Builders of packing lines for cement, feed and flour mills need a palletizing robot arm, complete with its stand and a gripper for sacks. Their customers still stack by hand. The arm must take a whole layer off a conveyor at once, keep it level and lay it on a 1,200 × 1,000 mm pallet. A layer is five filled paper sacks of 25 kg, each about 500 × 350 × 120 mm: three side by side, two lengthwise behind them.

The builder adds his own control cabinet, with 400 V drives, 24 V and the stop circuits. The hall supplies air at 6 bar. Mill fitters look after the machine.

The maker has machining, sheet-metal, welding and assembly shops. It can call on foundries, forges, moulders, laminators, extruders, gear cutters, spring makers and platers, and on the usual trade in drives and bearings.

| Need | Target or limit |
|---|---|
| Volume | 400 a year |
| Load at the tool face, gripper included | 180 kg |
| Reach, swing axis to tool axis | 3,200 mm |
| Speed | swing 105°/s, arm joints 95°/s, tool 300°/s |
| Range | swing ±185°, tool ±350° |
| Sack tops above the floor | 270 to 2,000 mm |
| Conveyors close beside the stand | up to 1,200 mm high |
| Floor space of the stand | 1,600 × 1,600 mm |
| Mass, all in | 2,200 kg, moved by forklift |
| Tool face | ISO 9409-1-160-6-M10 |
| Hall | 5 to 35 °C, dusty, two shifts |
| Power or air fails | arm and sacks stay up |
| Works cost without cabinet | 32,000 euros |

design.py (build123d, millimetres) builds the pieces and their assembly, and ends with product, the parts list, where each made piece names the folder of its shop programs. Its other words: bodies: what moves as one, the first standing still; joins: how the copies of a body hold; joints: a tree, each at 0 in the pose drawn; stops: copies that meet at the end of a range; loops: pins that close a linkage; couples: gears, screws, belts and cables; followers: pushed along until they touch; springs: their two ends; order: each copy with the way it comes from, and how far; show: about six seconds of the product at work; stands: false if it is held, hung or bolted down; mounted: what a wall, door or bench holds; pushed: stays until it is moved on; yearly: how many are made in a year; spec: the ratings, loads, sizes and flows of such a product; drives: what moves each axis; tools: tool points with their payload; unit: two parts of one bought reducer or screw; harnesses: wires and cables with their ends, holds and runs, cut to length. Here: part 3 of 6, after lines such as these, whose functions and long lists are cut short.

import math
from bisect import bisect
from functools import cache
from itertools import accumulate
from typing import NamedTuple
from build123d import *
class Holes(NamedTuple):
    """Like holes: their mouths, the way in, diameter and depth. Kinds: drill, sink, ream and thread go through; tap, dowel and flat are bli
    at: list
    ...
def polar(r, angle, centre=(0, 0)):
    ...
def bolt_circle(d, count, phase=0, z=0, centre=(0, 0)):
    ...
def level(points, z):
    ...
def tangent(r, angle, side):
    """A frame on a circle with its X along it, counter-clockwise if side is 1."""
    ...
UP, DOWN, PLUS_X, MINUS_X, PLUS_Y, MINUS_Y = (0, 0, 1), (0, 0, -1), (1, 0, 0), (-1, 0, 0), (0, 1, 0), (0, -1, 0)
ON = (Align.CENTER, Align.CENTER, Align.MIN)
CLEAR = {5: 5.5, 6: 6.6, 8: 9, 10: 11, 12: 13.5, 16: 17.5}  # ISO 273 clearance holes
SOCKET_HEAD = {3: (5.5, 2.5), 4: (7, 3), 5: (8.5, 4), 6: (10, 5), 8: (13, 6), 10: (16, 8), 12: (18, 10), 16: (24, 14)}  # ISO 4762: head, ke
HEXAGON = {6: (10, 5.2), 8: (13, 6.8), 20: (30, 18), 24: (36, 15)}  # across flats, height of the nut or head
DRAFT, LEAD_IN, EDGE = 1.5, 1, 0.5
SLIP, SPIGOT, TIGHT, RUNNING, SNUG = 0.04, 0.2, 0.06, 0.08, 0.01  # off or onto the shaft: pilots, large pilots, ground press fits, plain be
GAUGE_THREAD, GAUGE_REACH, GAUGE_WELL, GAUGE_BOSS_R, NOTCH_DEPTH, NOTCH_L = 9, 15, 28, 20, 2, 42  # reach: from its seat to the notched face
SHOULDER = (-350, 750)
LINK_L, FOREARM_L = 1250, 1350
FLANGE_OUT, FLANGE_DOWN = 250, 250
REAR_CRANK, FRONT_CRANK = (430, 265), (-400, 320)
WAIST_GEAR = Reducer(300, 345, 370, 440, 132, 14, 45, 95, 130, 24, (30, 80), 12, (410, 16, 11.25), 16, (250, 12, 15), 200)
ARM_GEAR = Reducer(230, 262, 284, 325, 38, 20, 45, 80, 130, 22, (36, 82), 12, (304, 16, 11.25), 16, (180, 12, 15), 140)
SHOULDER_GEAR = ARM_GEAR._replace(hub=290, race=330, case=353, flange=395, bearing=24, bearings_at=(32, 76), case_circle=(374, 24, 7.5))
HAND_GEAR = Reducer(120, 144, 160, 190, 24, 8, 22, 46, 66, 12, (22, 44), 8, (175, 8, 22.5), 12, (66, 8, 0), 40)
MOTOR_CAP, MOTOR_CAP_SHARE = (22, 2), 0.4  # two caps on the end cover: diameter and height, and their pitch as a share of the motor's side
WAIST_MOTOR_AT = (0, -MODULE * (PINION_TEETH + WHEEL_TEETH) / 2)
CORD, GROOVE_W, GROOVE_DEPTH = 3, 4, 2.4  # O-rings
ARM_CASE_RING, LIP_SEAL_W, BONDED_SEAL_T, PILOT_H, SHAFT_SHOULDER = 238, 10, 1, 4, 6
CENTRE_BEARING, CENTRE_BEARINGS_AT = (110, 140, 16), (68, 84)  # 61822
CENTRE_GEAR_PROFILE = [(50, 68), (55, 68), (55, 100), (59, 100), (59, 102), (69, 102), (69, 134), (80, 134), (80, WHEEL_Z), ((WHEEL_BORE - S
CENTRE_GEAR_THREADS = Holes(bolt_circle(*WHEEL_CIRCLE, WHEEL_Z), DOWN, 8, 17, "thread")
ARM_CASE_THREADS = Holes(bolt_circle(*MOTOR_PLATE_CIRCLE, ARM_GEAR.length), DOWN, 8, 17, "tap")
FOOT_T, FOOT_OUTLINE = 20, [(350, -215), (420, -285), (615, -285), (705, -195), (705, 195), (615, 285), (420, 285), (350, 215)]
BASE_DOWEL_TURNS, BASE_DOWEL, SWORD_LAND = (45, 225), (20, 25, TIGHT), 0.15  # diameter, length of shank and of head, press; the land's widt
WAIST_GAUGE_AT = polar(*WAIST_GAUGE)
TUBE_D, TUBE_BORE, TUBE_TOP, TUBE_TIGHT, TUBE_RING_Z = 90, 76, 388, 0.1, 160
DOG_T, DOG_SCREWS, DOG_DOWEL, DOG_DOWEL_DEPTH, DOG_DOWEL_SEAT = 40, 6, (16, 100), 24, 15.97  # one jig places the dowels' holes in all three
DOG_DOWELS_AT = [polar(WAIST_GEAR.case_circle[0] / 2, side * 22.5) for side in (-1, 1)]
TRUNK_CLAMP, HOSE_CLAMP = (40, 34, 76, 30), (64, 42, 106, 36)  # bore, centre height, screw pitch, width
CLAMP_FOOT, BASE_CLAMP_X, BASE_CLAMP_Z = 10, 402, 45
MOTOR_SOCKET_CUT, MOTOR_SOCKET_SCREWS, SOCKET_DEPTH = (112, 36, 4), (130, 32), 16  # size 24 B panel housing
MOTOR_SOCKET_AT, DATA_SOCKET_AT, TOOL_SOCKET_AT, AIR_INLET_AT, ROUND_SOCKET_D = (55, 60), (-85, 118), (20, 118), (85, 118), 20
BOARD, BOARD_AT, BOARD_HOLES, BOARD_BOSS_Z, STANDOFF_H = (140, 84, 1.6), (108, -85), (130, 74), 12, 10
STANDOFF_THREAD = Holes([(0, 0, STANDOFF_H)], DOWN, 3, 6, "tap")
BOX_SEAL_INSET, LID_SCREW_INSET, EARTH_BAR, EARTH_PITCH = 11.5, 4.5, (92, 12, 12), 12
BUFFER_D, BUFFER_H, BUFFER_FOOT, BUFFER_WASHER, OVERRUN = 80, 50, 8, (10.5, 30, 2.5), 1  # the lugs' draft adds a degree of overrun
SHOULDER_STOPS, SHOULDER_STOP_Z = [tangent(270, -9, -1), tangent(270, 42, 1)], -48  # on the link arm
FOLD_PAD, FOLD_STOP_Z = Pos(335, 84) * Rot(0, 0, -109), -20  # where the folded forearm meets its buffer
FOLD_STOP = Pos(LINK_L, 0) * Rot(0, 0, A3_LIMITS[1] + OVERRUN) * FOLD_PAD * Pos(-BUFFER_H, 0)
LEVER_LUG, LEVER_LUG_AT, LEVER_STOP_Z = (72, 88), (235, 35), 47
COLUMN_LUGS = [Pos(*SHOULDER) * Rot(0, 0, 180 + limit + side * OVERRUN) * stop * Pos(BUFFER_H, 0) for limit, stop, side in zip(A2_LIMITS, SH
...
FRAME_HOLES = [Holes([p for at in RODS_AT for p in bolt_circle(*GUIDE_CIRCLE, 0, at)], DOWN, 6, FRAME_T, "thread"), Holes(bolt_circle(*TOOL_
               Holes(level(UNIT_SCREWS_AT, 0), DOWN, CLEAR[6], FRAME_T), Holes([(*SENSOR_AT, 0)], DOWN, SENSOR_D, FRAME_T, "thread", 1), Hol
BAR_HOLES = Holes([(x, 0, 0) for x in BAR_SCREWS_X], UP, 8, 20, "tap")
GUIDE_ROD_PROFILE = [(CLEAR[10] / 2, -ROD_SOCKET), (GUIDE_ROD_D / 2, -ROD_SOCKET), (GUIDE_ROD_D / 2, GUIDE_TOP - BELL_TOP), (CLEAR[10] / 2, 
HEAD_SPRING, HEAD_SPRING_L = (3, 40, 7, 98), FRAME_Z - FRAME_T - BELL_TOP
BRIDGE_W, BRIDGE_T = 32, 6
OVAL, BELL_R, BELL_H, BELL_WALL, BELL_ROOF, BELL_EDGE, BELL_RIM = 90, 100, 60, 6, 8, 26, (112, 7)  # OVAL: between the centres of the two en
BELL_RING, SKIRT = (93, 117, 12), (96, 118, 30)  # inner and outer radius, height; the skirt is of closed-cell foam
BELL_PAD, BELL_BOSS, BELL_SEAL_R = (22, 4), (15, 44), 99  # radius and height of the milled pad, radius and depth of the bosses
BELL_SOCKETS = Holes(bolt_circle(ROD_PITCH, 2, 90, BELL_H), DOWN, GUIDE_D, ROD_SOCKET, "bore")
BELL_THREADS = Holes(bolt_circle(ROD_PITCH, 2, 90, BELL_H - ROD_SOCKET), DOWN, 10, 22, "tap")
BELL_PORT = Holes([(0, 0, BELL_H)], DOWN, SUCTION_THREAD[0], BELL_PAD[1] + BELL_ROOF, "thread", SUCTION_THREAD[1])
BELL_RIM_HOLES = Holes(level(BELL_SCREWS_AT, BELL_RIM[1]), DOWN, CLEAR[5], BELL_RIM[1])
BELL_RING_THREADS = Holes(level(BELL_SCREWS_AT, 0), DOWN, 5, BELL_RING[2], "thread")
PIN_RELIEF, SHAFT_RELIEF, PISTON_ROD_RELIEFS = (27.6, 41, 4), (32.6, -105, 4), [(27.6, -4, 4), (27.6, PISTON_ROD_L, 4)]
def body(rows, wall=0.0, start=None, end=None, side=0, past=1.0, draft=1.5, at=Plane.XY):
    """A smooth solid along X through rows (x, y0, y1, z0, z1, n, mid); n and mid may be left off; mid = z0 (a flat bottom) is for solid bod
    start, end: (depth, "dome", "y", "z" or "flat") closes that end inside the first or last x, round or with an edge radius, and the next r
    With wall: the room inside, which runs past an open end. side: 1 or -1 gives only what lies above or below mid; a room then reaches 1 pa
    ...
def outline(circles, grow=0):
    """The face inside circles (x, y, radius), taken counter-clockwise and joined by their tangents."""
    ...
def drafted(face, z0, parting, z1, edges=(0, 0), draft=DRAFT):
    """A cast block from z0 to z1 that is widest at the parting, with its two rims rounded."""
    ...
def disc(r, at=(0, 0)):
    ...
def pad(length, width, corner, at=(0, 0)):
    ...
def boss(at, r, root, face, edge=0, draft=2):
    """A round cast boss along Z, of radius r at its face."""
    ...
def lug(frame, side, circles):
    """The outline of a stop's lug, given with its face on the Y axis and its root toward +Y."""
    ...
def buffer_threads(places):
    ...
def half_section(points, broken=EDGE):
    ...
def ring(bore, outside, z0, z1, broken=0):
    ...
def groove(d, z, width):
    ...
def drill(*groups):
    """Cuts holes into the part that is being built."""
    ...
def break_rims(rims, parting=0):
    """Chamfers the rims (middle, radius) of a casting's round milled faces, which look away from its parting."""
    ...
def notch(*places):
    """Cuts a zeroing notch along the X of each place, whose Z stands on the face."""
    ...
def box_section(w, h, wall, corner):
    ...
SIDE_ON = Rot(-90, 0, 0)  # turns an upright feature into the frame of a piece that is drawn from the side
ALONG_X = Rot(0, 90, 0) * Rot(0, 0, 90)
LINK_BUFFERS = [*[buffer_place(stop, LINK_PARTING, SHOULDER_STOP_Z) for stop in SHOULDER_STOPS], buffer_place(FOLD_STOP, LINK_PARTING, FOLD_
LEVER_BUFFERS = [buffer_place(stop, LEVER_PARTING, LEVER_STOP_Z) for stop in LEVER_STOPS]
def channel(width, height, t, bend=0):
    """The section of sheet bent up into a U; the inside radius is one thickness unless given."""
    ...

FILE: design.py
# Rotating column

@cache
def column_shell():
    """Hood and tub, and the horn that carries the rear rod's pin. The horn's strut runs into the hood with its whole section."""
    with BuildPart() as shell:
        add(drafted(outline(COLUMN_OUTLINE), COLUMN_Z[0], COLUMN_PARTING, COLUMN_Z[1], COLUMN_EDGES))
        add(drafted(outline(HORN_OUTLINE), HORN_Z[0], COLUMN_PARTING, HORN_Z[1], (10, 10)))
        fillet(shell.edges(Select.NEW), HORN_ROOT)
    return shell.part


@cache
def column_arch():
    """It stands on the tub's near wall and carries the horn's other end."""
    return drafted(outline(ARCH_OUTLINE), ARCH_Z[0], COLUMN_PARTING, ARCH_Z[1], (18, 18))


def stop_lugs(grow=0):
    return [lug(frame, side, [(x, y, r + grow) for x, y, r in COLUMN_LUG]) for frame, side in zip(COLUMN_LUGS, (-1, 1))]


def turntable_casting(stock=0):
    top, sole, spigot, shoulder = FOOT_TOP + stock, FOOT_SOLE - stock, WAIST_GEAR.case / 2, FOOT_SOLE + TURNTABLE_BORES[0].depth
    with BuildPart() as table:
        revolve(half_section([(TUBE_D / 2 + 3, GEAR_ROOF), (spigot - 8, GEAR_ROOF), (spigot - 5, shoulder), (spigot - 1.5 * stock, shoulder), (spigot - stock, sole), (FOOT_SOLE_R, sole), (FOOT_SOLE_R + 2, TRAY_Z),
                              (FOOT_R - 14, TRAY_Z), (FOOT_R - 0.5, TRAY_Z + 14), (FOOT_R, GEAR_ROOF), (FOOT_R - 1, top), (TUBE_D / 2 + 4, top)], 0), Axis.Z)
        add(drafted(pad(LEDGE[0], LEDGE[2] - LEDGE[1], 15, (sum(OUTRIGGER_X) / 2, sum(LEDGE[1:]) / 2)), TRAY_Z + 2, LEDGE_Z, LEDGE_Z + stock))
        add(drafted(disc(GAUGE_BOSS_R + 4, WAIST_GAUGE_AT), TRAY_Z, GEAR_ROOF, GEAR_ROOF + 4))
        add(drafted(pad(3 * FOOT_R, FOOT_R, 15, (0, LEDGE[1] + FOOT_R / 2)), LEDGE_Z + stock, FOOT_TOP + 5, FOOT_TOP + 5), mode=Mode.SUBTRACT)
        add(boss(WAIST_MOTOR_AT, MOTOR_PILOT.d / 2 - 4, FOOT_TOP + 5, PINION_ROOM.at[0][2]), mode=Mode.SUBTRACT)
    return table.part


def make_turntable():
    with BuildPart() as table:
        add(turntable_casting())
        with Locations((0, LEDGE[1] - 2, LEDGE_Z)):
            Box(2 * FOOT_R, FOOT_R, FOOT_TOP - LEDGE_Z, align=(Align.CENTER, Align.MIN, Align.MIN), mode=Mode.SUBTRACT)
        drill(*TURNTABLE_BORES, MOTOR_PILOT, MOTOR_RING_SEAT, PINION_ROOM, WAIST_WELL, *TURNTABLE_HOLES)
    return table.part


def column_casting(stock=0):
    far, near, sole = COLUMN_Z[0] + COLUMN_WALL, COLUMN_Z[1] - COLUMN_WALL, FOOT_TOP - stock
    with BuildPart() as foot:
        with BuildSketch(Plane.XY.offset(sole)):
            Circle(NECK_WALL[1])
            split(bisect_by=Plane.XZ.offset(COLUMN_Z[0] + 3))
        extrude(amount=NECK_TOP - sole)
    with BuildPart() as well:
        with BuildSketch(Plane.XY.offset(sole)):
            Circle(NECK_WALL[0])
            split(bisect_by=Plane.XZ.offset(far + 1))
        extrude(amount=NECK_TOP + 15 - sole)
        with Locations(*level(NECK_BOLTS_AT + NECK_DOWELS_AT, sole)):
            Cylinder(NECK_BOSS[0], NECK_BOSS[1] + stock, align=ON, mode=Mode.SUBTRACT)
    with BuildPart() as room:
        add(drafted(outline(COLUMN_OUTLINE, -COLUMN_WALL), far, COLUMN_PARTING, near, (8, 13)))
        add(boss(SHOULDER, SEAT_R, far - 5, SEAT_BACK, 6), mode=Mode.SUBTRACT)
        add(boss(SHOULDER, SEAT_R + 10, far - 5, ARM_SEAT_Z + 14, 6), mode=Mode.SUBTRACT)
        add([boss((POCKET_AT[0] + x, POCKET_AT[1]), 20, near + 2, COLUMN_Z[1] - 26, 4) for x in POCKET_BOLTS_X], mode=Mode.SUBTRACT)
        extrude(SIDE_ON * Pos(0, 0, 600) * pad(TUB_X[1] - TUB_X[0], near - far, 20, (sum(TUB_X) / 2, -(near + far) / 2)), 300)
        extrude(SIDE_ON * Pos(0, 0, CONDUIT_DOOR[1][0]) * pad(*CONDUIT_DOOR[0]), CONDUIT_DOOR[1][1] - CONDUIT_DOOR[1][0])
        extrude(Pos(0, 0, near - 20) * outline(HOOD_MOUTH), 50)
    with BuildPart() as column:
        add([column_shell(), SIDE_ON * foot.part, boss(TRUNNION, 44, COLUMN_Z[0], TRUNNION_FACE - stock)])
        add(drafted(disc(SEAT_COLLAR_R, SHOULDER), COLUMN_Z[0], ARM_SEAT_Z, SEAT_BACK, (4, 8)))
        add(room.part, mode=Mode.SUBTRACT)
        fillet(column.faces().filter_by(Plane.XY).sort_by(Axis.Z)[-1].inner_wires().edges(), 7)
        add(SIDE_ON * well.part, mode=Mode.SUBTRACT)
        add([column_arch(), *[drafted(face, *COLUMN_LUG_Z, COLUMN_LUG_Z[1], draft=1) for face in stop_lugs()]])
        extrude(Pos(0, 0, ARCH_ROOM_Z[0]) * outline(ARCH_ROOM), ARCH_ROOM_Z[1] - ARCH_ROOM_Z[0], mode=Mode.SUBTRACT)
        add(drafted(pad(*GUSSET), GUSSET_Z, near + 3, near + 3, (8, 0)))
        drill(Holes([(*SHOULDER, COLUMN_Z[0])], UP, SHOULDER_RECESS - 2 * stock, ARM_SEAT_Z - stock - COLUMN_Z[0], "flat"), Holes([(*SHOULDER, far)], UP, SHOULDER_GEAR.case - 2 * stock, SEAT_BACK - far), SHOULDER_WELL)
    return column.part


def make_column():
    with BuildPart() as column:
        add(column_casting())
        drill(*COLUMN_SIDE_BORES, REAR_PIN_SEAT, REAR_PIN_BORE, ACCESS_HOLE, *COLUMN_TOOLING, *COLUMN_HOLES)
    return column.part


def make_hose_tray():
    with BuildPart() as tray:
        with BuildSketch(Plane.XZ):
            add(Rot(0, 0, 180) * channel(2 * (TRAY_R + TRAY_T), TRAY_LIP, TRAY_T, TRAY_BEND))
            split(bisect_by=Plane.YZ.offset(TRAY_HOLE / 2))
        revolve(axis=Axis.Z)
        chamfer(tray.faces().sort_by(Axis.Z)[0].edges(), EDGE)
        drill(*TRAY_HOLES)
    return tray.part


def angle_section(leg, shelf, t):
    """A bent angle across X: its leg lies on z = 0, and the top of its shelf at y = 0."""
    with BuildSketch(Plane.YZ) as angle:
        add(Pos(-leg, 0) * channel(2 * leg, shelf, t))
        split(bisect_by=Plane.YZ.offset(-leg))
    return angle.sketch


def make_coupler_plate():
    with BuildPart() as plate:
        extrude(angle_section(*COUPLER_PLATE[1:]), COUPLER_PLATE[0] / 2, both=True)
        drill(*COUPLER_PLATE_HOLES)
    return plate.part


def make_fork_pocket():
    length, height, width, wall = POCKET
    with BuildPart() as pocket:
        extrude(Plane.YZ * Pos(0, width / 2) * box_section(height, width, wall, 2 * wall), length / 2, both=True)
        chamfer(pocket.faces().filter_by(Plane.YZ).edges(), EDGE)
        drill(*POCKET_HOLES)
        chamfer(pocket.faces().sort_by(Axis.Z)[-1].inner_wires().edges(), EDGE)
    return pocket.part


def make_outrigger_plate():
    with BuildPart() as plate:
        with Locations((OUTRIGGER_X[0], LEDGE[1] + 5, 0)):
            Box(OUTRIGGER_X[1] - OUTRIGGER_X[0], -CHEEK_FACE - LEDGE[1] - 5, OUTRIGGER_T, align=Align.MIN)
        chamfer(plate.edges().filter_by(Plane.XY), EDGE)
        drill(*OUTRIGGER_HOLES, *OUTRIGGER_END_HOLES)
    return plate.part


def make_outrigger_cheek():
    with BuildPart() as cheek:
        extrude(outline(CHEEK_OUTLINE), CHEEK_T)
        chamfer(cheek.edges().filter_by(Plane.XY), EDGE)
        drill(CHEEK_BORE, CHEEK_THREADS, *CHEEK_HOLES)
    return cheek.part


# Link arm

@cache
def link_arm_skin():
    return body(LINK_ROWS, start=(-LINK_ROWS[0][0], "z"), end=(LINK_ROWS[-1][0] - LINK_L, "z"))

@cache
def link_arm_lugs():
    """The rib between the shoulder's buffers and the lug of the elbow's; both go on through the near half of the shell."""
    rib = [*[stop * pad(32, BUFFER_D + 10, 10, (-16, 0)) for stop in SHOULDER_STOPS], outline([(*tuple((stop * Pos(-20, 0)).position)[:2], 13) for stop in SHOULDER_STOPS])]
    return [*[drafted(face, LINK_PARTING - 6, LINK_PARTING, SHOULDER_STOP_Z + high, (0, 4)) for face, high in zip(rib, (44, 44, 34))],
            drafted(FOLD_STOP * pad(60, BUFFER_D + 12, 12, (-30, 0)), LINK_PARTING - 14, LINK_PARTING, FOLD_STOP_Z + 44, (10, 4))]


def balancer_boss(stock=0):
    return drafted(disc(44, BALANCER_PIN), BALANCER_FACE_Z - stock, LINK_PARTING, BALANCER_BOSS_Z, (0, 14))


def link_arm_outside(stock=0):
    with BuildPart() as arm:
        add(link_arm_skin())
        add([drafted(disc(LINK_PAD_R, hub), back, LINK_PARTING, LINK_FACE_Z + stock) for hub, back in zip(LINK_HUBS, LINK_BACK_Z)])
        add(drafted(disc(SHOULDER_PAD_R), LINK_PARTING, LINK_PARTING, LINK_FACE_Z + stock))
        add([*link_arm_lugs(), balancer_boss(stock)])
        add(Pos(0, 0, -NOTCH_Z[0]) * LINK_NOTCHES[0] * drafted(pad(66, 22, 8, (-27, 0)), LINK_PARTING - 10, LINK_PARTING, LINK_FLOOR_Z, (5, 5)))  # carries the shoulder's notch boss
        add([drafted(disc(GAUGE_BOSS_R, (x, y)), LINK_PARTING - 18, LINK_PARTING, z + stock, (14, 0)) for x, y, z in (place.position for place in LINK_NOTCHES)])
        add(drafted(disc(19, LINK_BOSS_AT[:2]), LINK_PARTING - 18, LINK_PARTING, LINK_BOSS_AT[2], (14, 4)))
        add([Pos(*at) * Rot(0, 0, turn) * drafted(pad(42, HOSE_CLAMP[2] + 26, 12), LINK_CLAMP_Z, LINK_PARTING - 8, LINK_PARTING - 8, (3, 0)) for at, turn in LINK_CLAMPS])
    return arm.part


def link_arm_room():
    with BuildPart() as room:
        add(body(LINK_ROOM_ROWS, LINK_WALL))
        add(drafted(disc(LINK_CAVE_R), LINK_BACK_Z[0] + 34, LINK_PARTING, LINK_FLOOR_Z + 4, (25, 25)))
        add([boss(hub, LINK_MOUTH / 2, back - 40, LINK_FLOOR_Z + 2, draft=1) for hub, back in zip(LINK_HUBS, LINK_BACK_Z)])
        add([boss(hub, LINK_PAD_R - 6, LINK_FACE_Z, LINK_FLOOR_Z) for hub in LINK_HUBS], mode=Mode.SUBTRACT)
        add([*link_arm_lugs(), balancer_boss()], mode=Mode.SUBTRACT)
        add(drafted(disc(LINK_VENT_D / 2 + 2, LINK_VENT_AT), LINK_PARTING - 115, LINK_PARTING, LINK_PARTING + 115))
    return room.part


def make_link_arm():
    with BuildPart() as arm:
        add(link_arm_outside())
        add(link_arm_room(), mode=Mode.SUBTRACT)
        drill(*LINK_BORES, LINK_PIN_BORE, LINK_SEATS, LINK_PLUG_SEATS, *buffer_threads(LINK_BUFFERS), *LINK_TOOLING, BALANCER_SCREW_SEAT, *LINK_HOLES)
        notch(*LINK_NOTCHES)
    return arm.part


def make_hub_cover():
    with BuildPart() as cover:
        Cylinder(HUB_COVER_D / 2, HUB_COVER_T, align=ON)
        drill(Holes(bolt_circle(*HUB_COVER_CIRCLE), UP, CLEAR[6], HUB_COVER_T))
    return cover.part


# Counterbalance

def can_ribs(start, end, wall=0):
    """Four ribs run along the barrel and take the lid's screws; with a wall, the room inside them."""
    x, y = polar(CAN_LID_CIRCLE[0] / 2, CAN_LID_CIRCLE[2])
    pair = outline([(x, -y, CAN_RIB_R), (x - 10, 0, CAN_RIB_R + 13), (x, y, CAN_RIB_R), (x - 60, 0, CAN_RIB_R)], -wall)
    return [extrude(Rot(0, 0, turn) * Pos(0, 0, start) * pair, end - start, mode=Mode.PRIVATE) for turn in (0, 180)]


def can_outside(stock=0):
    crest = CAN_LID_CIRCLE[0] / 2 + CAN_RIB_R + 1
    back = [(0, CAN_BACK - 2 * stock), (crest, CAN_BACK - stock)]
    with BuildPart() as shell:
        revolve(half_section([(0, CAN_BACK - 10), (CAN_R, CAN_BACK - 10), (CAN_R, CAN_FRONT - 6), (CAN_BOSS_R, CAN_FRONT), (CAN_BOSS_R - 6 - stock, CAN_NOSE + stock), (0, CAN_NOSE + 1.3 * stock)], 0), Axis.Z)
        fillet([e for e in shell.edges().filter_by(GeomType.CIRCLE) if e.center().Z > CAN_FLOOR and round(e.radius) == CAN_R], 18)
        add(can_ribs(CAN_BACK - 10, CAN_FLOOR - 10))
        revolve(half_section([*back, (crest, CAN_FLOOR - 70), (CAN_R - 2, CAN_FLOOR - 15), (CAN_R - 2, CAN_NOSE + 10), (0, CAN_NOSE + 10)], 0), Axis.Z, mode=Mode.INTERSECT)
    with BuildPart() as can:
        add(ALONG_X * shell.part)
        add([boss((0, 0), CAN_BOSS_R - 0.21 * stock, side * (CAN_R - 20), side * (CAN_HALF + stock), draft=12) for side in (-1, 1)])
    return can.part


def can_room():
    with BuildPart() as room:
        revolve(ALONG_X * half_section(CAN_ROOM, 0), Axis.X)
        add([ALONG_X * flutes for flutes in can_ribs(*CAN_FLUTES, CAN_WALL)])
    return room.part


def make_spring_can():
    with BuildPart() as can:
        add(can_outside())
        add(can_room(), mode=Mode.SUBTRACT)
        drill(*CAN_SEATS, *CAN_RELIEFS, ROD_BORE, CAN_VENTS, *CAN_DRAINS, CAN_THREADS)
    return can.part


def make_can_lid():
    with BuildPart() as lid:
        with BuildSketch() as shape:
            Circle(CAN_R + 6)
            with PolarLocations(CAN_LID_CIRCLE[0] / 2, *CAN_LID_CIRCLE[1:]):
                Circle(CAN_RIB_R + 2)
            fillet([v for v in shape.vertices() if abs(v.Y) > 1], 12)
        extrude(amount=CAN_LID_T)
        chamfer(lid.edges().filter_by(Plane.XY), EDGE)
        drill(CAN_LID_HOLES)
    return lid.part


def make_piston_rod():
    with BuildPart() as rod:
        revolve(half_section(PISTON_ROD_PROFILE, LEAD_IN), Axis.Z)
        for relief in PISTON_ROD_RELIEFS:
            groove(*relief)
        across, z0, z1 = PISTON_ROD_FLATS
        with Locations(*[(side * (across + ROD_D) / 2, 0, z0) for side in (-1, 1)]):
            Box(ROD_D, ROD_D, z1 - z0, align=ON, mode=Mode.SUBTRACT)
    return rod.part


def make_spring_plate():
    with BuildPart() as piston:
        revolve(half_section(SPRING_PLATE_PROFILE), Axis.Z)
    return piston.part


def make_floor_plate():
    with BuildPart() as plate:
        revolve(half_section(FLOOR_PLATE_PROFILE), Axis.Z)
    return plate.part


def make_rod_guide():
    with BuildPart() as sleeve:
        revolve(half_section(ROD_GUIDE_PROFILE), Axis.Z)
    return sleeve.part


def coil_spring(wire, outside, length):
    with BuildPart() as spring:
        revolve(ring(outside - 2 * wire, outside, 0, length), Axis.Z)
    return spring.part


def make_outer_spring():
    return coil_spring(*OUTER_SPRING[:2], OUTER_SPAN[1] - OUTER_SPAN[0])


def make_inner_spring():
    return coil_spring(*INNER_SPRING[:2], INNER_SPAN[1] - INNER_SPAN[0])


def spring_seat(bore, outside):
    with BuildPart() as seat:
        revolve(ring(bore, outside, 0, SEAT_T), Axis.Z)
    return seat.part


def make_outer_seat():
    return spring_seat(*OUTER_SEAT)


def make_inner_seat():
    return spring_seat(*INNER_SEAT)


def make_trunnion_pin():
    with BuildPart() as pin:
        revolve(half_section(TRUNNION_PIN_PROFILE), Axis.Z)
        drill(TRUNNION_PIN_THREAD)
    return pin.part


def make_balancer_pin():
    with BuildPart() as pin:
        revolve(half_section(BALANCER_PIN_PROFILE, LEAD_IN), Axis.Z)
        fillet([e for e in pin.edges().filter_by(GeomType.CIRCLE) if math.isclose(e.radius, PIN_SEAT / 2) and round(e.center().Z) == PIN_COLLAR], SHOULDER_FILLET)
        groove(*PIN_RELIEF)
        drill(BALANCER_PIN_THREAD)
    return pin.part


def make_balancer_eye():
    with BuildPart() as eye:
        extrude(outline(BALANCER_EYE_OUTLINE), EYE_T)
        drill(*eye_holes((0, 0)), EYE_THREAD)
    return eye.part


# Levelling rods

def eye_holes(*places):
    """The bearing seat, its lip and the cap's threads, at each of these places."""
    return [Holes(level(places, EYE_T), DOWN, EYE_BORE, EYE_T - EYE_LIP, "bore"), Holes(level(places, EYE_LIP), DOWN, EYE_BORE - 6, EYE_LIP + 0.5, "flat"),
            Holes([p for at in places for p in bolt_circle(*CAP_CIRCLE, EYE_T, at)], DOWN, 6, 14, "tap")]


def make_rod_eye():
    with BuildPart() as eye:
        extrude(outline(EYE_OUTLINE), EYE_T)
        drill(*eye_holes((0, 0)))
    return eye.part


def make_front_rod_tube():
    with BuildPart() as tube:
        extrude(Plane.YZ * box_section(*FRONT_TUBE), FOREARM_L - 2 * EYE_NECK)
    return tube.part


def rear_rod_band(width, short):
    """A strip along the rod's bow, with round ends so far short of the pins."""
    radius = (LINK_L ** 2 / 4 + REAR_ROD_BOW ** 2) / (2 * REAR_ROD_BOW)
    half = math.degrees(math.asin(LINK_L / 2 / radius) - short / radius)
    with BuildSketch() as band:
        SlotArc(Edge.make_three_point_arc(*[polar(radius, side * half - 90, (LINK_L / 2, radius - REAR_ROD_BOW)) for side in (-1, 0, 1)]), width)
    return band.face()


def rear_rod_casting(stock=0):
    with BuildPart() as rod:
        add(drafted(outline(REAR_ROD_OUTLINE), 1, EYE_T / 2, EYE_T - 1, (9, 9), 3))
        for z, floor, edges in ((0, REAR_ROD_FLUTE[1], (0, 6)), (EYE_T, EYE_T - REAR_ROD_FLUTE[1], (6, 0))):
            add(drafted(rear_rod_band(REAR_ROD_FLUTE[0], 95), min(z, floor), z, max(z, floor), edges, 15), mode=Mode.SUBTRACT)
        add([drafted(disc(EYE_R, hub), -stock, EYE_T / 2, EYE_T + stock) for hub in LINK_HUBS])
    return rod.part


def make_rear_rod():
    with BuildPart() as rod:
        add(rear_rod_casting())
        break_rims(REAR_ROD_RIMS, EYE_T / 2)
        drill(*eye_holes(*LINK_HUBS), REAR_ROD_TOOLING)
    return rod.part


def make_pivot_pin():
    with BuildPart() as pin:
        revolve(half_section(PIN_PROFILE, LEAD_IN), Axis.Z)
        groove(*PIN_RELIEF)
    return pin.part


def make_pivot_cap():
    with BuildPart() as cap:
        revolve(half_section(CAP_PROFILE), Axis.Z)
        drill(*CAP_HOLES)
    return cap.part


# Forearm and elbow lever

@cache
def forearm_skin():
    return body(FOREARM_ROWS, start=(-FOREARM_ROWS[0][0], "z"), end=(FOREARM_ROWS[-1][0] - FOREARM_ROWS[-2][0] - 2, "z"), draft=4)


def forearm_beads():
    return [drafted(disc(BEAD_R, (x, y)), z, z + BEAD_WIDEST, z + BEAD_T, draft=BEAD_SLOPE) for x, y, z in [*FOREARM_VENTS_AT, FOREARM_OUTLET_AT]]


def forearm_outside(stock=0):
    with BuildPart() as arm:
        add([forearm_skin(), *forearm_beads()])
        add(drafted(disc(BARREL_R), BARREL_Z[0] - stock, 0, BARREL_Z[1] + stock))
        add(drafted(disc(TIP_R, (FOREARM_L, 0)), -TIP_HALF - stock, 0, TIP_HALF + stock))
        add([boss(at, 14, -30, BARREL_Z[0] - stock) for at in RAIL_PADS_AT] + [boss((BOOM_X, y), 13, -20, BOOM_Z - stock) for y in BOOM_SCREWS_Y])
        add(boss(FOREARM_GATE[:2], FOREARM_GATE_R, 30, FOREARM_GATE[2] + stock))
        for frame, side in zip(FOREARM_TAILS, (-1, 1)):
            add(drafted(lug(frame * Pos(2, 0), side, FOREARM_TAIL), FOREARM_TAIL_Z[0], 0, FOREARM_TAIL_Z[1], (0, 4)))
            add(drafted(frame * pad(52, BUFFER_D + 2, 8, (26, 0)), FOREARM_TAIL_Z[0] - 2, 0, FOREARM_TAIL_Z[2], (0, 4)))
        add(drafted(outline([(*polar(r, ELBOW_GAUGE[1]), GAUGE_BOSS_R) for r in (BARREL_R, ELBOW_GAUGE[0])]), GAUGE_SEATS[2][2] - GAUGE_THREAD, 0, GAUGE_EAR_Z))
    return arm.part


def forearm_room():
    with BuildPart() as room:
        add(body(FOREARM_ROOM_ROWS, FOREARM_WALL, draft=4))
        Cylinder(BARREL_R - 6, 200, mode=Mode.SUBTRACT)
        add(forearm_beads(), mode=Mode.SUBTRACT)
        add([boss((x, y), 17, 0, -100) for x, y, _ in FOREARM_VENTS_AT])
        add([boss(at, 12, BARREL_Z[0], BARREL_Z[0] + 30, 5) for at in RAIL_PADS_AT], mode=Mode.SUBTRACT)
        extrude(FOLD_PAD * pad(52, BUFFER_D + 50, 20), BARREL_Z[1], both=True, mode=Mode.SUBTRACT)  # the wall is 26 thick under the buffer
    return room.part


def make_forearm():
    with BuildPart() as arm:
        add(forearm_outside())
        add(forearm_room(), mode=Mode.SUBTRACT)
        break_rims(FOREARM_RIMS)
        drill(*FOREARM_BACK_BORES, *FOREARM_FRONT_BORES, *FOREARM_TOOLING, ELBOW_WELL, *FOREARM_HOLES)
    return arm.part


def make_hose_rail():
    with BuildPart() as rail:
        extrude(outline(HOSE_RAIL_OUTLINE), HOSE_RAIL_T)
        extrude(outline(HOSE_RAIL_WINDOW), HOSE_RAIL_T, mode=Mode.SUBTRACT)
        chamfer(rail.edges().filter_by(Plane.XY), EDGE)
        drill(Holes(level(RAIL_PADS_AT + [(x, y + side * HOSE_CLAMP[2] / 2) for x, y in RAIL_CLAMPS_AT for side in (-1, 1)], 0), UP, CLEAR[8], HOSE_RAIL_T), Holes(level(RAIL_RIM_AT + JUNCTION_SCREWS_AT, 0), UP, CLEAR[6], HOSE_RAIL_T))
    return rail.part


def make_hose_boom():
    with BuildPart() as boom:
        with Locations((0, BOOM_Y[0], 0)):
            Box(BOOM_W, BOOM_Y[0] - BOOM_Y[1], BOOM_H, align=(Align.CENTER, Align.MAX, Align.MAX))
        drill(BOOM_HOLES)
    return boom.part


def lever_lug_room():
    return drafted(tangent(*LEVER_LUG_AT, 1) * pad(*LEVER_LUG_ROOM), 0, 0, LEVER_LUG_FLOOR, (0, 8), 1)


def lever_casting(stock=0):
    with BuildPart() as lever:
        add(drafted(outline(LEVER_OUTLINE), LEVER_BACK, LEVER_PARTING, LEVER_Z[1], (4, LEVER_EDGE)))
        add([boss((0, 0), LEVER_RING[1] / 2 - 4, LEVER_BACK + 5, LEVER_FACE - stock), boss(FRONT_CRANK, 28, LEVER_Z[1], PIN_FACE_Z + stock)])
        add(drafted(disc(CRANK_BOSS_R, REAR_CRANK), LEVER_Z[0] - stock, LEVER_PARTING, PIN_FACE_Z + stock))
        add(drafted(outline(LEVER_POCKET), LEVER_Z[0], LEVER_Z[0], LEVER_PARTING, (0, 6), 2), mode=Mode.SUBTRACT)
        add(drafted(tangent(*LEVER_LUG_AT, 1) * pad(*LEVER_LUG, 14), LEVER_STOP_Z - BUFFER_D / 2, LEVER_PARTING, LEVER_PARTING + 2, (3, 0)))
        back = max(lever.faces().filter_by(Plane.XY).filter_by_position(Axis.Z, LEVER_BACK - 1, LEVER_BACK + 1), key=lambda face: face.area)
        fillet(back.inner_wires().sort_by_distance((*polar(*LEVER_LUG_AT), LEVER_Z[0]))[0].edges(), 15)  # the root of the stops' lug
        add(lever_lug_room(), mode=Mode.SUBTRACT)
        add([boss((0, 0), LEVER_MOUTH / 2, end, LEVER_PARTING) for end in (LEVER_Z[0] - 10, LEVER_Z[1])], mode=Mode.SUBTRACT)
    return lever.part


def make_elbow_lever():
    with BuildPart() as lever:
        add(lever_casting())
        drill(*LEVER_BORES, *LEVER_PIN_BORES, LEVER_TOOLING, LEVER_THREADS, *buffer_threads(LEVER_BUFFERS))
    return lever.part


def make_lever_hub():
    with BuildPart() as hub:
        revolve(half_section(LEVER_HUB_PROFILE, LEAD_IN), Axis.Z)
        drill(LEVER_HUB_THREADS, HUB_RING_THREADS)
    return hub.part


def make_hub_ring():
    with BuildPart() as keeper:
        revolve(ring(*HUB_RING[:2], 0, HUB_RING[2]), Axis.Z)
        drill(HUB_RING_HOLES)
    return keeper.part


def make_lever_ring():
    with BuildPart() as keeper:
        revolve(ring(*LEVER_RING[:2], 0, LEVER_RING[2]), Axis.Z)
        chamfer(keeper.edges().filter_by(GeomType.CIRCLE).group_by(SortBy.RADIUS)[-1], EDGE)
        drill(Holes(bolt_circle(*LEVER_RING_CIRCLE), UP, CLEAR[6], LEVER_RING[2]))
    return keeper.part


# Wrist

def wrist_block(wall=0):
    """The housing's outline between its two crowned sides; with a wall, the room inside."""
    with BuildPart() as block:
        add(drafted(outline(WRIST_OUTLINE, -wall), -130, WRIST_PARTING, 190))
        with BuildSketch(Plane.YZ.offset(-600)):
            with BuildLine():
                far = ThreePointArc(*[(y, z + wall) for y, z in WRIST_FAR])
                near = ThreePointArc(*[(y, z - wall) for y, z in WRIST_NEAR])
                Line(far @ 0, near @ 0)
                Line(far @ 1, near @ 1)
            make_face()
        extrude(amount=800, dir=PLUS_X, mode=Mode.INTERSECT)
        fillet(block.faces().filter_by(GeomType.CYLINDER).sort_by(SortBy.AREA)[-2:].edges(), WRIST_EDGE - wall)
    return block.part


def wrist_outside(stock=0):
    with BuildPart() as wrist:
        add(wrist_block())
        add(SIDE_ON * boss((-FLANGE_OUT, 0), NECK_R - 3, WRIST_FLOOR + 10, NECK_Y - stock, draft=1))
        add([drafted(disc(50), FORK_FACES[0], WRIST_PARTING, FORK_FACES[1] + stock), boss(FRONT_CRANK, 34, WRIST_PARTING, PIN_FACE_Z + stock)])
        add([boss((x, y), 12, z + 12, z) for x, y, z in WRIST_BRACKET_THREADS.at])
    return wrist.part


def fork_slot():
    return Face(Wire.make_polygon(FORK_SLOT))


def wrist_room(stock=0):
    with BuildPart() as room:
        add(wrist_block(WRIST_WALL))
        split(bisect_by=Plane.ZX.offset(WRIST_FLOOR))
        extrude(Pos(-WRIST_WALL - 2, 0) * fork_slot(), 200, both=True, mode=Mode.SUBTRACT)
        add(boss(FRONT_CRANK, 40, PIN_FACE_Z, PIN_FACE_Z - WRIST_PIN_BORE.depth + 1, 5), mode=Mode.SUBTRACT)
        extrude(fork_slot(), FORK_HALF, both=True)
        extrude(outline(WRIST_WINDOW), 160)
        extrude(disc(*WRIST_DOOR), -130)
        add(SIDE_ON * Pos(-FLANGE_OUT, 0, NECK_Y - 10) * Solid.make_cylinder(WRIST_NECK_BORE.d / 2 - stock, 60))
    return room.part

def make_wrist_housing():
    with BuildPart() as wrist:
        add(wrist_outside())
        add(wrist_room(), mode=Mode.SUBTRACT)
        drill(WRIST_PIVOT_BORE, WRIST_PIN_BORE, WRIST_NECK_BORE, *WRIST_TOOLING, *WRIST_HOLES, WRIST_BRACKET_THREADS)
    return wrist.part


def make_wrist_bracket():
    with BuildPart() as bracket:
        extrude(angle_section(*WRIST_BRACKET[1:]), WRIST_BRACKET[0] / 2, both=True)
        drill(*WRIST_BRACKET_HOLES)
    return bracket.part


def make_wrist_shaft():
    with BuildPart() as shaft:
        revolve(half_section(WRIST_SHAFT_PROFILE, LEAD_IN), Axis.Z)
        groove(*SHAFT_RELIEF)
        drill(*WRIST_SHAFT_HOLES)
    return shaft.part


def make_wrist_sleeve():
    with BuildPart() as sleeve:
        revolve(half_section(SLEEVE_PROFILE), Axis.Z)
    return sleeve.part


def make_wrist_adapter():
    with BuildPart() as adapter:
        revolve(half_section(ADAPTER_PROFILE), Axis.Z)
        split(bisect_by=Plane(ADAPTER_BRACKET_THREADS.at[0], z_dir=ADAPTER_BRACKET_THREADS.along))  # the bracket's flat
        drill(*ADAPTER_TOP_HOLES, *ADAPTER_FILL, ADAPTER_GAUGE, ADAPTER_BRACKET_THREADS)
    return adapter.part


def make_tool_flange():
    with BuildPart() as flange:
        revolve(half_section(TOOL_FLANGE_PROFILE), Axis.Z)
        drill(*TOOL_FLANGE_HOLES)
        notch(TOOL_FLANGE_NOTCH)
    return flange.part


def make_union_bracket():
    """Carries the end of the tool hose; its leg stands loosely in the fork of the union's stator."""
    with BuildPart() as bracket:
        with BuildSketch(Plane.XZ):
            add(Pos(BRACKET_END, BRACKET_Z[1]) * Rot(0, 0, 180) * channel(2 * (BRACKET_END - ADAPTER_FLAT), BRACKET_Z[1] - BRACKET_Z[0], BRACKET_T, BRACKET_BEND))
            split(bisect_by=Plane.YZ.offset(BRACKET_END), keep=Keep.BOTTOM)
        extrude(amount=BRACKET_W / 2, both=True)
        drill(*BRACKET_HOLES)
    return bracket.part


# Gripper

def oval(r):
    return outline([(-OVAL / 2, 0, r), (OVAL / 2, 0, r)])


def make_gripper_frame():
    with BuildPart() as frame:
        extrude(outline(FRAME_OUTLINE), -FRAME_T)
        extrude([pad(length, width, 20, (x, y)) for x, y, length, width in FRAME_WINDOWS], -FRAME_T, mode=Mode.SUBTRACT)
        chamfer(frame.edges().filter_by(Plane.XY), EDGE)
        drill(*FRAME_OPENINGS, FRAME_PILOT, *FRAME_HOLES)
    return frame.part


def make_frame_bar():
    with BuildPart() as bar:
        Box(*BAR, align=ON)
        height, depth, corner = BAR_POCKET
        for side in (-1, 1):
            extrude([Plane.XZ.offset(side * BAR[1] / 2) * pad(length, height, corner, (x, BAR[2] / 2)) for x, length in BAR_POCKETS], depth, both=True, mode=Mode.SUBTRACT)
        drill(BAR_HOLES)
    return bar.part


def make_head_guide():
    with BuildPart() as guide:
        revolve(half_section(HEAD_GUIDE_PROFILE), Axis.Z)
        drill(HEAD_GUIDE_HOLES)
    return guide.part


def make_guide_rod():
    with BuildPart() as rod:
        revolve(half_section(GUIDE_ROD_PROFILE), Axis.Z)
    return rod.part


def make_head_spring():
    return coil_spring(*HEAD_SPRING[:2], HEAD_SPRING_L)


def make_rod_bridge():
    with BuildPart() as bridge:
        with BuildSketch():
            SlotCenterToCenter(ROD_PITCH, BRIDGE_W, rotation=90)
            with GridLocations(0, ROD_PITCH, 1, 2):
                Circle(CLEAR[10] / 2, mode=Mode.SUBTRACT)
        extrude(amount=BRIDGE_T)
    return bridge.part


def bell_room(stock=0):
    with BuildPart() as room:
        add(drafted(oval(BELL_R - BELL_WALL), -stock, 0, BELL_H - BELL_PORT.depth, (0, BELL_EDGE - BELL_ROOF), 8))
        add([boss(at[:2], BELL_BOSS[0], BELL_H, BELL_H - BELL_BOSS[1], 2) for at in BELL_SOCKETS.at], mode=Mode.SUBTRACT)
    return room.part


def bell_casting(stock=0):
    with BuildPart() as bell:
        add([drafted(oval(BELL_R), 0, 0, BELL_H - BELL_PAD[1], (0, BELL_EDGE), 8), drafted(oval(BELL_RIM[0]), -stock, 0, BELL_RIM[1], draft=3)])
        add(drafted(outline([(x, y, BELL_PAD[0] + 1) for x, y, _ in BELL_SOCKETS.at]), BELL_H / 2, BELL_H / 2, BELL_H + stock))
        add(bell_room(stock), mode=Mode.SUBTRACT)
    return bell.part


def make_suction_bell():
    with BuildPart() as bell:
        add(bell_casting())
        extrude(oval(BELL_SEAL_R + GROOVE_W / 2) - oval(BELL_SEAL_R - GROOVE_W / 2), GROOVE_DEPTH, mode=Mode.SUBTRACT)
        drill(BELL_SOCKETS, BELL_THREADS, BELL_PORT, BELL_RIM_HOLES)
    return bell.part


def make_bell_ring():
    with BuildPart() as keeper:
        extrude(oval(BELL_RING[1]) - oval(BELL_RING[0]), -BELL_RING[2])
        chamfer(keeper.edges().filter_by(Plane.XY), EDGE)
        drill(BELL_RING_THREADS)
    return keeper.part


def make_skirt():
    with BuildPart() as skirt:
        add(drafted(oval(SKIRT[1]), -SKIRT[2], 0, 0, draft=4))
        add(drafted(oval(SKIRT[0]), -SKIRT[2], -SKIRT[2], 0, draft=4), mode=Mode.SUBTRACT)
        fillet(skirt.faces().sort_by(Axis.Z)[0].edges(), 6)
    return skirt.part


# Bought units: reducers and motors

def ring_groove(bore, face, way):
    """The groove for an O-ring in a flat face; way is 1 if the metal lies above it."""
    revolve(ring(bore + CORD - GROOVE_W, bore + CORD + GROOVE_W, *sorted((face, face + way * GROOVE_DEPTH))), Axis.Z, mode=Mode.SUBTRACT)


def carrier_threads(gear):
    return Holes(bolt_circle(*gear.out_circle), UP, gear.out_screw, 1.8 * gear.out_screw, "tap")


def make_reducer_carrier(gear, motor=None):
    with BuildPart() as carrier:
        revolve(ring(gear.bore, gear.hub - SLIP, 0, gear.bearings_at[1] + gear.bearing + 4, LEAD_IN), Axis.Z)
        ring_groove(gear.face_ring, 0, 1)
        drill(carrier_threads(gear))
        if motor:
            drill(Holes([(0, 0, gear.length)], DOWN, motor.gear_hub + 3, 40, "flat"))
        else:
            drill(Holes([(0, 0, gear.length)], DOWN, CENTRE_BEARING[1], gear.length - CENTRE_BEARINGS_AT[0], "flat"))
        if gear is HAND_GEAR:
            drill(Holes([(*CARRIER_DOWEL_AT, 0)], UP, 10, 14, "dowel"))
    return carrier.part


def make_reducer_case(gear):
    with BuildPart() as case:
        revolve(ring(gear.hub + 2, gear.case - SPIGOT, gear.case_from, gear.length, LEAD_IN), Axis.Z)
        revolve(ring(gear.race, gear.flange, gear.flange_from, gear.flange_to, EDGE), Axis.Z)
        for z, width in [(gear.case_from, LIP_SEAL_W)] + [(z, gear.bearing) for z in gear.bearings_at]:
            revolve(ring(0, gear.race, z, z + width), Axis.Z, mode=Mode.SUBTRACT)
        drill(Holes(bolt_circle(*gear.case_circle, gear.flange_from), UP, gear.case_screw + 1, gear.flange_to - gear.flange_from))
        if gear is WAIST_GEAR:
            drill(Holes(level(DOG_DOWELS_AT, gear.flange_from), UP, DOG_DOWEL[0], gear.flange_to - gear.flange_from, "ream"))
        if gear is SHOULDER_GEAR:
            revolve(ring(ARM_GEAR.hub + 2, gear.race, gear.bearings_at[1] + gear.bearing + 6, gear.length), Axis.Z)  # its end wall takes the same motor plate as the elbow's
        if gear in (SHOULDER_GEAR, ARM_GEAR):
            ring_groove(ARM_CASE_RING, gear.length, -1)
            drill(ARM_CASE_THREADS)
        else:
            groove(gear.case - 2 * GROOVE_DEPTH, gear.flange_to + 10 - GROOVE_W / 2, GROOVE_W)
    return case.part


def make_centre_gear():
    """The waist reducer's hollow input."""
    with BuildPart() as gear:
        revolve(half_section(CENTRE_GEAR_PROFILE), Axis.Z)
        drill(CENTRE_GEAR_THREADS)
    return gear.part


def make_input_gear(gear, motor):
    """Comes with its reducer and is keyed on the motor's shaft."""
    hub, end = -motor.shaft_length - 6, -motor.gear_end
    with BuildPart() as pinion:
        revolve(half_section([(motor.end_screw / 2 + 0.5, end), (gear.bore / 2 - 1, end), (gear.bore / 2 - 1, hub), (motor.gear_hub / 2, hub), (motor.gear_hub / 2, -SHAFT_SHOULDER - 1),
                              (motor.shaft / 2, -SHAFT_SHOULDER - 1), (motor.shaft / 2, -motor.shaft_length), (motor.end_screw / 2 + 0.5, -motor.shaft_length)]), Axis.Z)
        with Locations((0, 0, -motor.shaft_length + 3)):
            Box(motor.shaft / 2 + motor.key[3] + 0.3, motor.key[0], motor.shaft_length, align=(Align.MIN, *ON[1:]), mode=Mode.SUBTRACT)
    return pinion.part


def make_key(motor):
    width, height, length, proud = motor.key
    with BuildPart() as key:
        with BuildSketch(Plane.YZ.offset(motor.shaft / 2 + proud - height)):
            with Locations((0, -(motor.shaft_length + SHAFT_SHOULDER) / 2)):
                SlotOverall(length, width, rotation=90)
        extrude(amount=height)
    return key.part


def motor_rooms(motor):
    """Bore, outside, from and to of what lies in a motor's housing."""
    journal, gap = motor.shaft + 8, motor.body * 0.68
    return {"front bearing": (journal, 2 * journal, 2, 18), "stator": (motor.rotor + 2, motor.stator, 24, gap), "rear bearing": (journal, 2 * journal, gap + 6, gap + 22),
            "brake": (journal + 1, motor.stator - 20, gap + 26, motor.body - 5), "resolver": (journal + 1, 2 * journal - 10, motor.body, motor.length - 5)}


def make_motor_housing(motor):
    mouth, apart, height = motor.socket
    with BuildPart() as housing:
        with BuildSketch():
            Rectangle(motor.side, motor.side)
            Circle(motor.corner / 2, mode=Mode.INTERSECT)
        extrude(amount=motor.flange)
        with BuildSketch():
            Rectangle(motor.side - 2, motor.side - 2)
            Circle(motor.circle / 2 + 8, mode=Mode.INTERSECT)
            with PolarLocations(motor.circle / 2, 4, 45):
                Circle(motor.screw + 1, mode=Mode.SUBTRACT)
        extrude(amount=motor.body)
        revolve(ring(0, motor.side * 0.7, motor.flange, motor.length, 5), Axis.Z)
        with Locations(*bolt_circle(MOTOR_CAP_SHARE * motor.side, 2, 0, motor.length)):
            Cylinder(MOTOR_CAP[0] / 2, MOTOR_CAP[1], align=ON)
        revolve(ring(0, motor.pilot - RUNNING, -PILOT_H, 2, EDGE), Axis.Z)
        with Locations(*[Pos(mouth - 25, side * apart, height) * Rot(0, 90, 0) for side in (-1, 1)]):
            Cylinder(motor.socket_d / 2, 50)
        drill(Holes(bolt_circle(motor.circle, 4, 45), UP, motor.screw + 1.5, motor.flange), Holes([(0, 0, -PILOT_H)], UP, motor.shaft + 18, motor.length - 1, "flat"))
        for _, outside, z0, z1 in motor_rooms(motor).values():
            revolve(ring(0, outside, z0, z1), Axis.Z, mode=Mode.SUBTRACT)
    return housing.part


def shaft_thread(motor):
    return Holes([(0, 0, -motor.shaft_length)], UP, motor.end_screw, 22, "tap")


def make_motor_rotor(motor):
    _, _, z0, z1 = motor_rooms(motor)["stator"]
    journal = motor.shaft / 2 + 4 - SLIP / 2
    with BuildPart() as rotor:
        revolve(half_section([(0, -motor.shaft_length), ((motor.shaft - SLIP) / 2, -motor.shaft_length), ((motor.shaft - SLIP) / 2, -SHAFT_SHOULDER), (journal, -SHAFT_SHOULDER), (journal, z0 - 5.9), (journal + 4, z0 - 5.9),
                              (journal + 4, z0 + 10), (motor.rotor / 2, z0 + 10), (motor.rotor / 2, z1 - 10), (journal + 4, z1 - 10), (journal + 4, z1 + 5.9), (journal, z1 + 5.9), (journal, motor.length - 8), (0, motor.length - 8)]), Axis.Z)
        add(make_key(motor), mode=Mode.SUBTRACT)
        drill(shaft_thread(motor))
    return rotor.part


# Bought parts: bearings, seals and fasteners

@cache
def make_ring(bore, outside, z0, z1):
    """A bearing ring, bush, washer or winding"""
    with BuildPart() as part:
        revolve(ring(bore, outside, z0, z1, 0.3), Axis.Z)
    return part.part


@cache
def bearing_rings(bore, outside, width):
    """The inner ring with the rolling elements, and the outer ring with its raceway"""
    lip, race = bore + 0.6 * (outside - bore), bore + 0.8 * (outside - bore)
    with BuildPart() as inner:
        revolve(ring(bore, lip - 1, 0, width, 0.3), Axis.Z)
        revolve(ring(lip - 2, race - SLIP, width / 5, 4 * width / 5), Axis.Z)
    with BuildPart() as outer:
        revolve(ring(lip, outside, 0, width, 0.3), Axis.Z)
        revolve(ring(0, race, width / 5 - SLIP / 2, 4 * width / 5 + SLIP / 2), Axis.Z, mode=Mode.SUBTRACT)
    return inner.part, outer.part


@cache
def spherical_rings():
    """The ball and the outer ring of a trunnion's bearing, about its centre."""
    bore, outside, ball_w, ring_w = TRUNNION_BEARING
    with BuildPart() as inner:
        revolve(ring(bore, outside, -ball_w / 2, ball_w / 2, 0.3), Axis.Z)
        Sphere((TRUNNION_BALL - SLIP) / 2, mode=Mode.INTERSECT)
    with BuildPart() as outer:
        revolve(ring(bore, outside, -ring_w / 2, ring_w / 2, 0.3), Axis.Z)
        Sphere(TRUNNION_BALL / 2, mode=Mode.SUBTRACT)
    return inner.part, outer.part


def make_taper_ring(profile):
    with BuildPart() as part:
        revolve(half_section(profile, 0.3), Axis.Z)
    return part.part


def make_lip_seal(shaft, outside, width):
    r, rim = shaft / 2, outside / 2
    with BuildPart() as seal:
        revolve(half_section([(r + 1, 0), (rim, 0), (rim, width), (rim - 2, width), (rim - 2, 2), (r + 3, 2), (r + 3, width - 1), (r + 0.5, width - 1), (r - 0.2, width - 2.5)], 0), Axis.Z)
    return seal.part


def make_o_ring(bore, cord=CORD):
    with BuildPart() as seal:
        Torus((bore + cord) / 2, cord / 2)
    return seal.part


def make_cord(face):
    path = face.outer_wire()
    with BuildPart() as seal:
        with BuildSketch(Plane(path @ 0, z_dir=path % 0)):
            Circle(CORD / 2)
        sweep(path=path)
    return seal.part


def hexagon(across, z0, z1, mode=Mode.ADD):
    extrude(Face(Wire.make_polygon(bolt_circle(across / math.cos(math.pi / 6), 6, 0, z0))), z1 - z0, mode=mode)


@cache
def make_screw(d, length):
    """ISO 4762"""
    head, key = SOCKET_HEAD[d]
    with BuildPart() as screw:
        revolve(half_section([(0, -length), (d / 2, -length), (d / 2, 0), (head / 2, 0), (head / 2, d), (0, d)], d / 20), Axis.Z)
        hexagon(key, d / 2, d, Mode.SUBTRACT)
    return screw.part


def make_sunk_screw(d, length):
    """ISO 10642; the origin is in the face round the countersink."""
    (head, key), top = SUNK_HEAD, (SUNK_HEAD[0] - SINK_D) / 2
    with BuildPart() as screw:
        revolve(half_section([(0, top - length), (d / 2, top - length), (d / 2, (d - SINK_D) / 2), (head / 2, top), (0, top)], 0), Axis.Z)
        hexagon(key, top - key / 2, top, Mode.SUBTRACT)
    return screw.part


def make_hex_bolt(d, length):
    """ISO 4017"""
    with BuildPart() as bolt:
        revolve(ring(0, d, -length, 1, EDGE), Axis.Z)
        hexagon(HEXAGON[d][0], 0, HEXAGON[d][1])
    return bolt.part


def make_nut(d, across, height):
    with BuildPart() as nut:
        hexagon(across, 0, height)
        Hole(d / 2)
    return nut.part


def make_lock_nut(d, outside, height):
    """DIN 981"""
    with BuildPart() as nut:
        revolve(ring(d, outside, 0, height, EDGE), Axis.Z)
        with PolarLocations(outside / 2, 4):
            Box(4, 5, 3 * height, mode=Mode.SUBTRACT)
    return nut.part


def make_anchor():
    """What stands above the floor; the length in the concrete is left off"""
    with BuildPart() as anchor:
        revolve(ring(0, 20, -FOOT_T, 30, LEAD_IN), Axis.Z)
        Cylinder(18.5, 3, align=ON)
        hexagon(HEXAGON[20][0], 3, 3 + HEXAGON[20][1])
    return anchor.part


def make_dowel(d, length):
    with BuildPart() as dowel:
        revolve(ring(0, d, 0, length, d / 10), Axis.Z)
    return dowel.part


def make_locating_pin(d, length, press, sword=False):
    """Its shank is pressed in below z = 0. A sword pin's head is a diamond that bears only toward Y."""
    shank, head, land = (d + press) / 2, (d - SLIP) / 2, SWORD_LAND * d
    with BuildPart() as pin:
        revolve(half_section([(0, -length), (shank, -length), (shank, -1), (head, 0), (head, length - 0.3 * d), (head - 0.1 * d, length), (0, length)], LEAD_IN), Axis.Z)
        if sword:
            with BuildSketch():
                Circle(d)
                Polygon((land / 2, -head), (0.7 * head, 0), (land / 2, head), (-land / 2, head), (-0.7 * head, 0), (-land / 2, -head), align=None, mode=Mode.SUBTRACT)
                Rectangle(land, d + 2, mode=Mode.SUBTRACT)
            extrude(amount=length, mode=Mode.SUBTRACT)
    return pin.part


def make_standoff():
    with BuildPart() as standoff:
        hexagon(5.5, 0, STANDOFF_H)
        revolve(ring(0, 3, -5, 1), Axis.Z)
        drill(STANDOFF_THREAD)
    return standoff.part


def make_oil_plug():
    """DIN 908 M12x1.5"""
    with BuildPart() as plug:
        revolve(half_section([(0, -12), (6, -12), (6, 0), (8.5, 0), (8.5, 3), (0, 3)]), Axis.Z)
        hexagon(6, -4, 3, Mode.SUBTRACT)
    return plug.part


def make_gauge_cartridge():
    with BuildPart() as cartridge:
        revolve(half_section([(0, -12.5), (1.5, -10), (1.5, -9), (5, -9), (5, 12), (1.5, 12), (1.5, 17), (0, 17)], 0.3), Axis.Z)
        hexagon(13, 0, 7)
    return cartridge.part


# Bought parts: cable, air and vacuum fittings

def make_clamp(bore, height, pitch, width, screws=None, turn=0):
    """A hinged conduit clamp, closed, its ring turned on its foot; the conduit runs between the two screws unless their places are given."""
    screws = screws or (-pitch / 2, pitch / 2)
    y0, y1 = min(screws[0], -bore / 2) - 10, screws[1] + 10
    with BuildPart() as clamp:
        extrude(pad(width, y1 - y0, 8, (0, (y0 + y1) / 2)), CLAMP_FOOT)
        with BuildSketch(Plane.YZ.rotated((0, 0, turn))):
            Rectangle(bore, height, align=ON[1:])
            with Locations((0, height)):
                Circle(bore / 2 + 8)
        extrude(amount=width / 2, both=True)
        drill(Holes([(*polar(-width / 2, turn), height)], (*polar(1, turn), 0), bore, width), Holes([(0, y, 0) for y in screws], UP, CLEAR[8], CLAMP_FOOT))
    return clamp.part


def make_tie_mount():
    side, height = TIE_MOUNT
    with BuildPart() as mount:
        extrude(pad(side, side, 2), 2)
        Box(10, 5, height, align=ON)
        with Locations((0, 0, 2)):
            Box(6, side, height - 3.5, align=ON, mode=Mode.SUBTRACT)
    return mount.part


def make_grommet(bore, hole=GROMMET_D, wall=FOREARM_WALL):
    """Its neck is tight in the hole, and its barb springs out behind the wall."""
    r, neck, barb = bore / 2, hole / 2 + (hole - bore) / 16, -wall - 2
    with BuildPart() as grommet:
        revolve(half_section([(r + 3, barb - 3), (neck - 1, barb - 3), (neck + 1, barb), (neck, barb), (neck, 1), (neck + 4, 1), (neck + 2, 5), (r + 3, 7), (r, 3), (r, barb + 1)], 0), Axis.Z)
    return grommet.part


def make_blanking_cap():
    """Its barb snaps behind the column's wall."""
    r, barb = ACCESS_D / 2, -COLUMN_WALL - 0.5
    with BuildPart() as cap:
        revolve(half_section([(0, 0), (r - 1.5, 0), (r - 1.5, barb - 4), (r - 0.7, barb - 4), (r + 0.5, barb), (r, barb), (r, 0), (r + 3, 0), (r + 2, 1.5), (0, 1.5)], 0), Axis.Z)
    return cap.part


def make_tube_guard():
    """Lines an end of the cable tube with a bell mouth."""
    r = TUBE_BORE / 2
    with BuildPart() as guard:
        revolve(half_section([(r - 3, -20), (r - 1, -20), (r, -17), (r, 0), (TUBE_D / 2, 0), (TUBE_D / 2, 8), (r - 3, 8)], 0), Axis.Z)
        fillet(guard.edges().group_by(Axis.Z)[-1].sort_by(SortBy.RADIUS)[0], 8)
    return guard.part


def make_earth_bar():
    """The origin is under its fixing screw."""
    length, width, height = EARTH_BAR
    with BuildPart() as bar:
        with Locations((-width / 2, 0, 0)):
            Box(length, width, height, align=(Align.MIN, *ON[1:]))
        with Locations(*[((k + 2) * EARTH_PITCH, 0, height) for k in range(5)]):
            Cylinder(3.5, 4, align=ON)
        drill(Holes([(0, 0, 0)], UP, CLEAR[6], height))
    return bar.part


def make_motor_socket():
    """Heavy-duty panel housing with its insert; the panel's face is at z = 0."""
    with BuildPart() as socket:
        extrude(pad(140, 43, 4), 4)
        extrude(pad(MOTOR_SOCKET_CUT[0] + 6, 43, 5), 28)
        extrude(Pos(0, 0, 16) * pad(MOTOR_SOCKET_CUT[0] - 2, 34, 3), 12, mode=Mode.SUBTRACT)
        extrude(pad(MOTOR_SOCKET_CUT[0] - 2, 34, 4), -SOCKET_DEPTH)
        drill(Holes([(sx * MOTOR_SOCKET_SCREWS[0] / 2, sy * MOTOR_SOCKET_SCREWS[1] / 2, 0) for sx in (-1, 1) for sy in (-1, 1)], UP, 4.5, 4))
    return socket.part


def make_panel_socket(mouth):
    """A round socket or air union with an M20 neck; the panel's face is at z = 0."""
    with BuildPart() as socket:
        revolve(half_section([(0, -SOCKET_DEPTH), (ROUND_SOCKET_D / 2, -SOCKET_DEPTH), (ROUND_SOCKET_D / 2, 1), (mouth / 2 + 2, 1), (mouth / 2 + 2, 24), (mouth / 2, 24), (mouth / 2, 10), (0, 10)], 0), Axis.Z)
        hexagon(27, 0, 5)
    return socket.part


def make_coupler(nose):
    """A bulkhead coupler with a like mouth on each side."""
    with BuildPart() as coupler:
        revolve(ring(0, nose, -COUPLER_HALF, COUPLER_HALF, EDGE), Axis.Z)
        revolve(ring(0, COUPLER_THREAD[0], -10, 1), Axis.Z)
        hexagon(COUPLER_NUT[0], 0, 5)
    return coupler.part
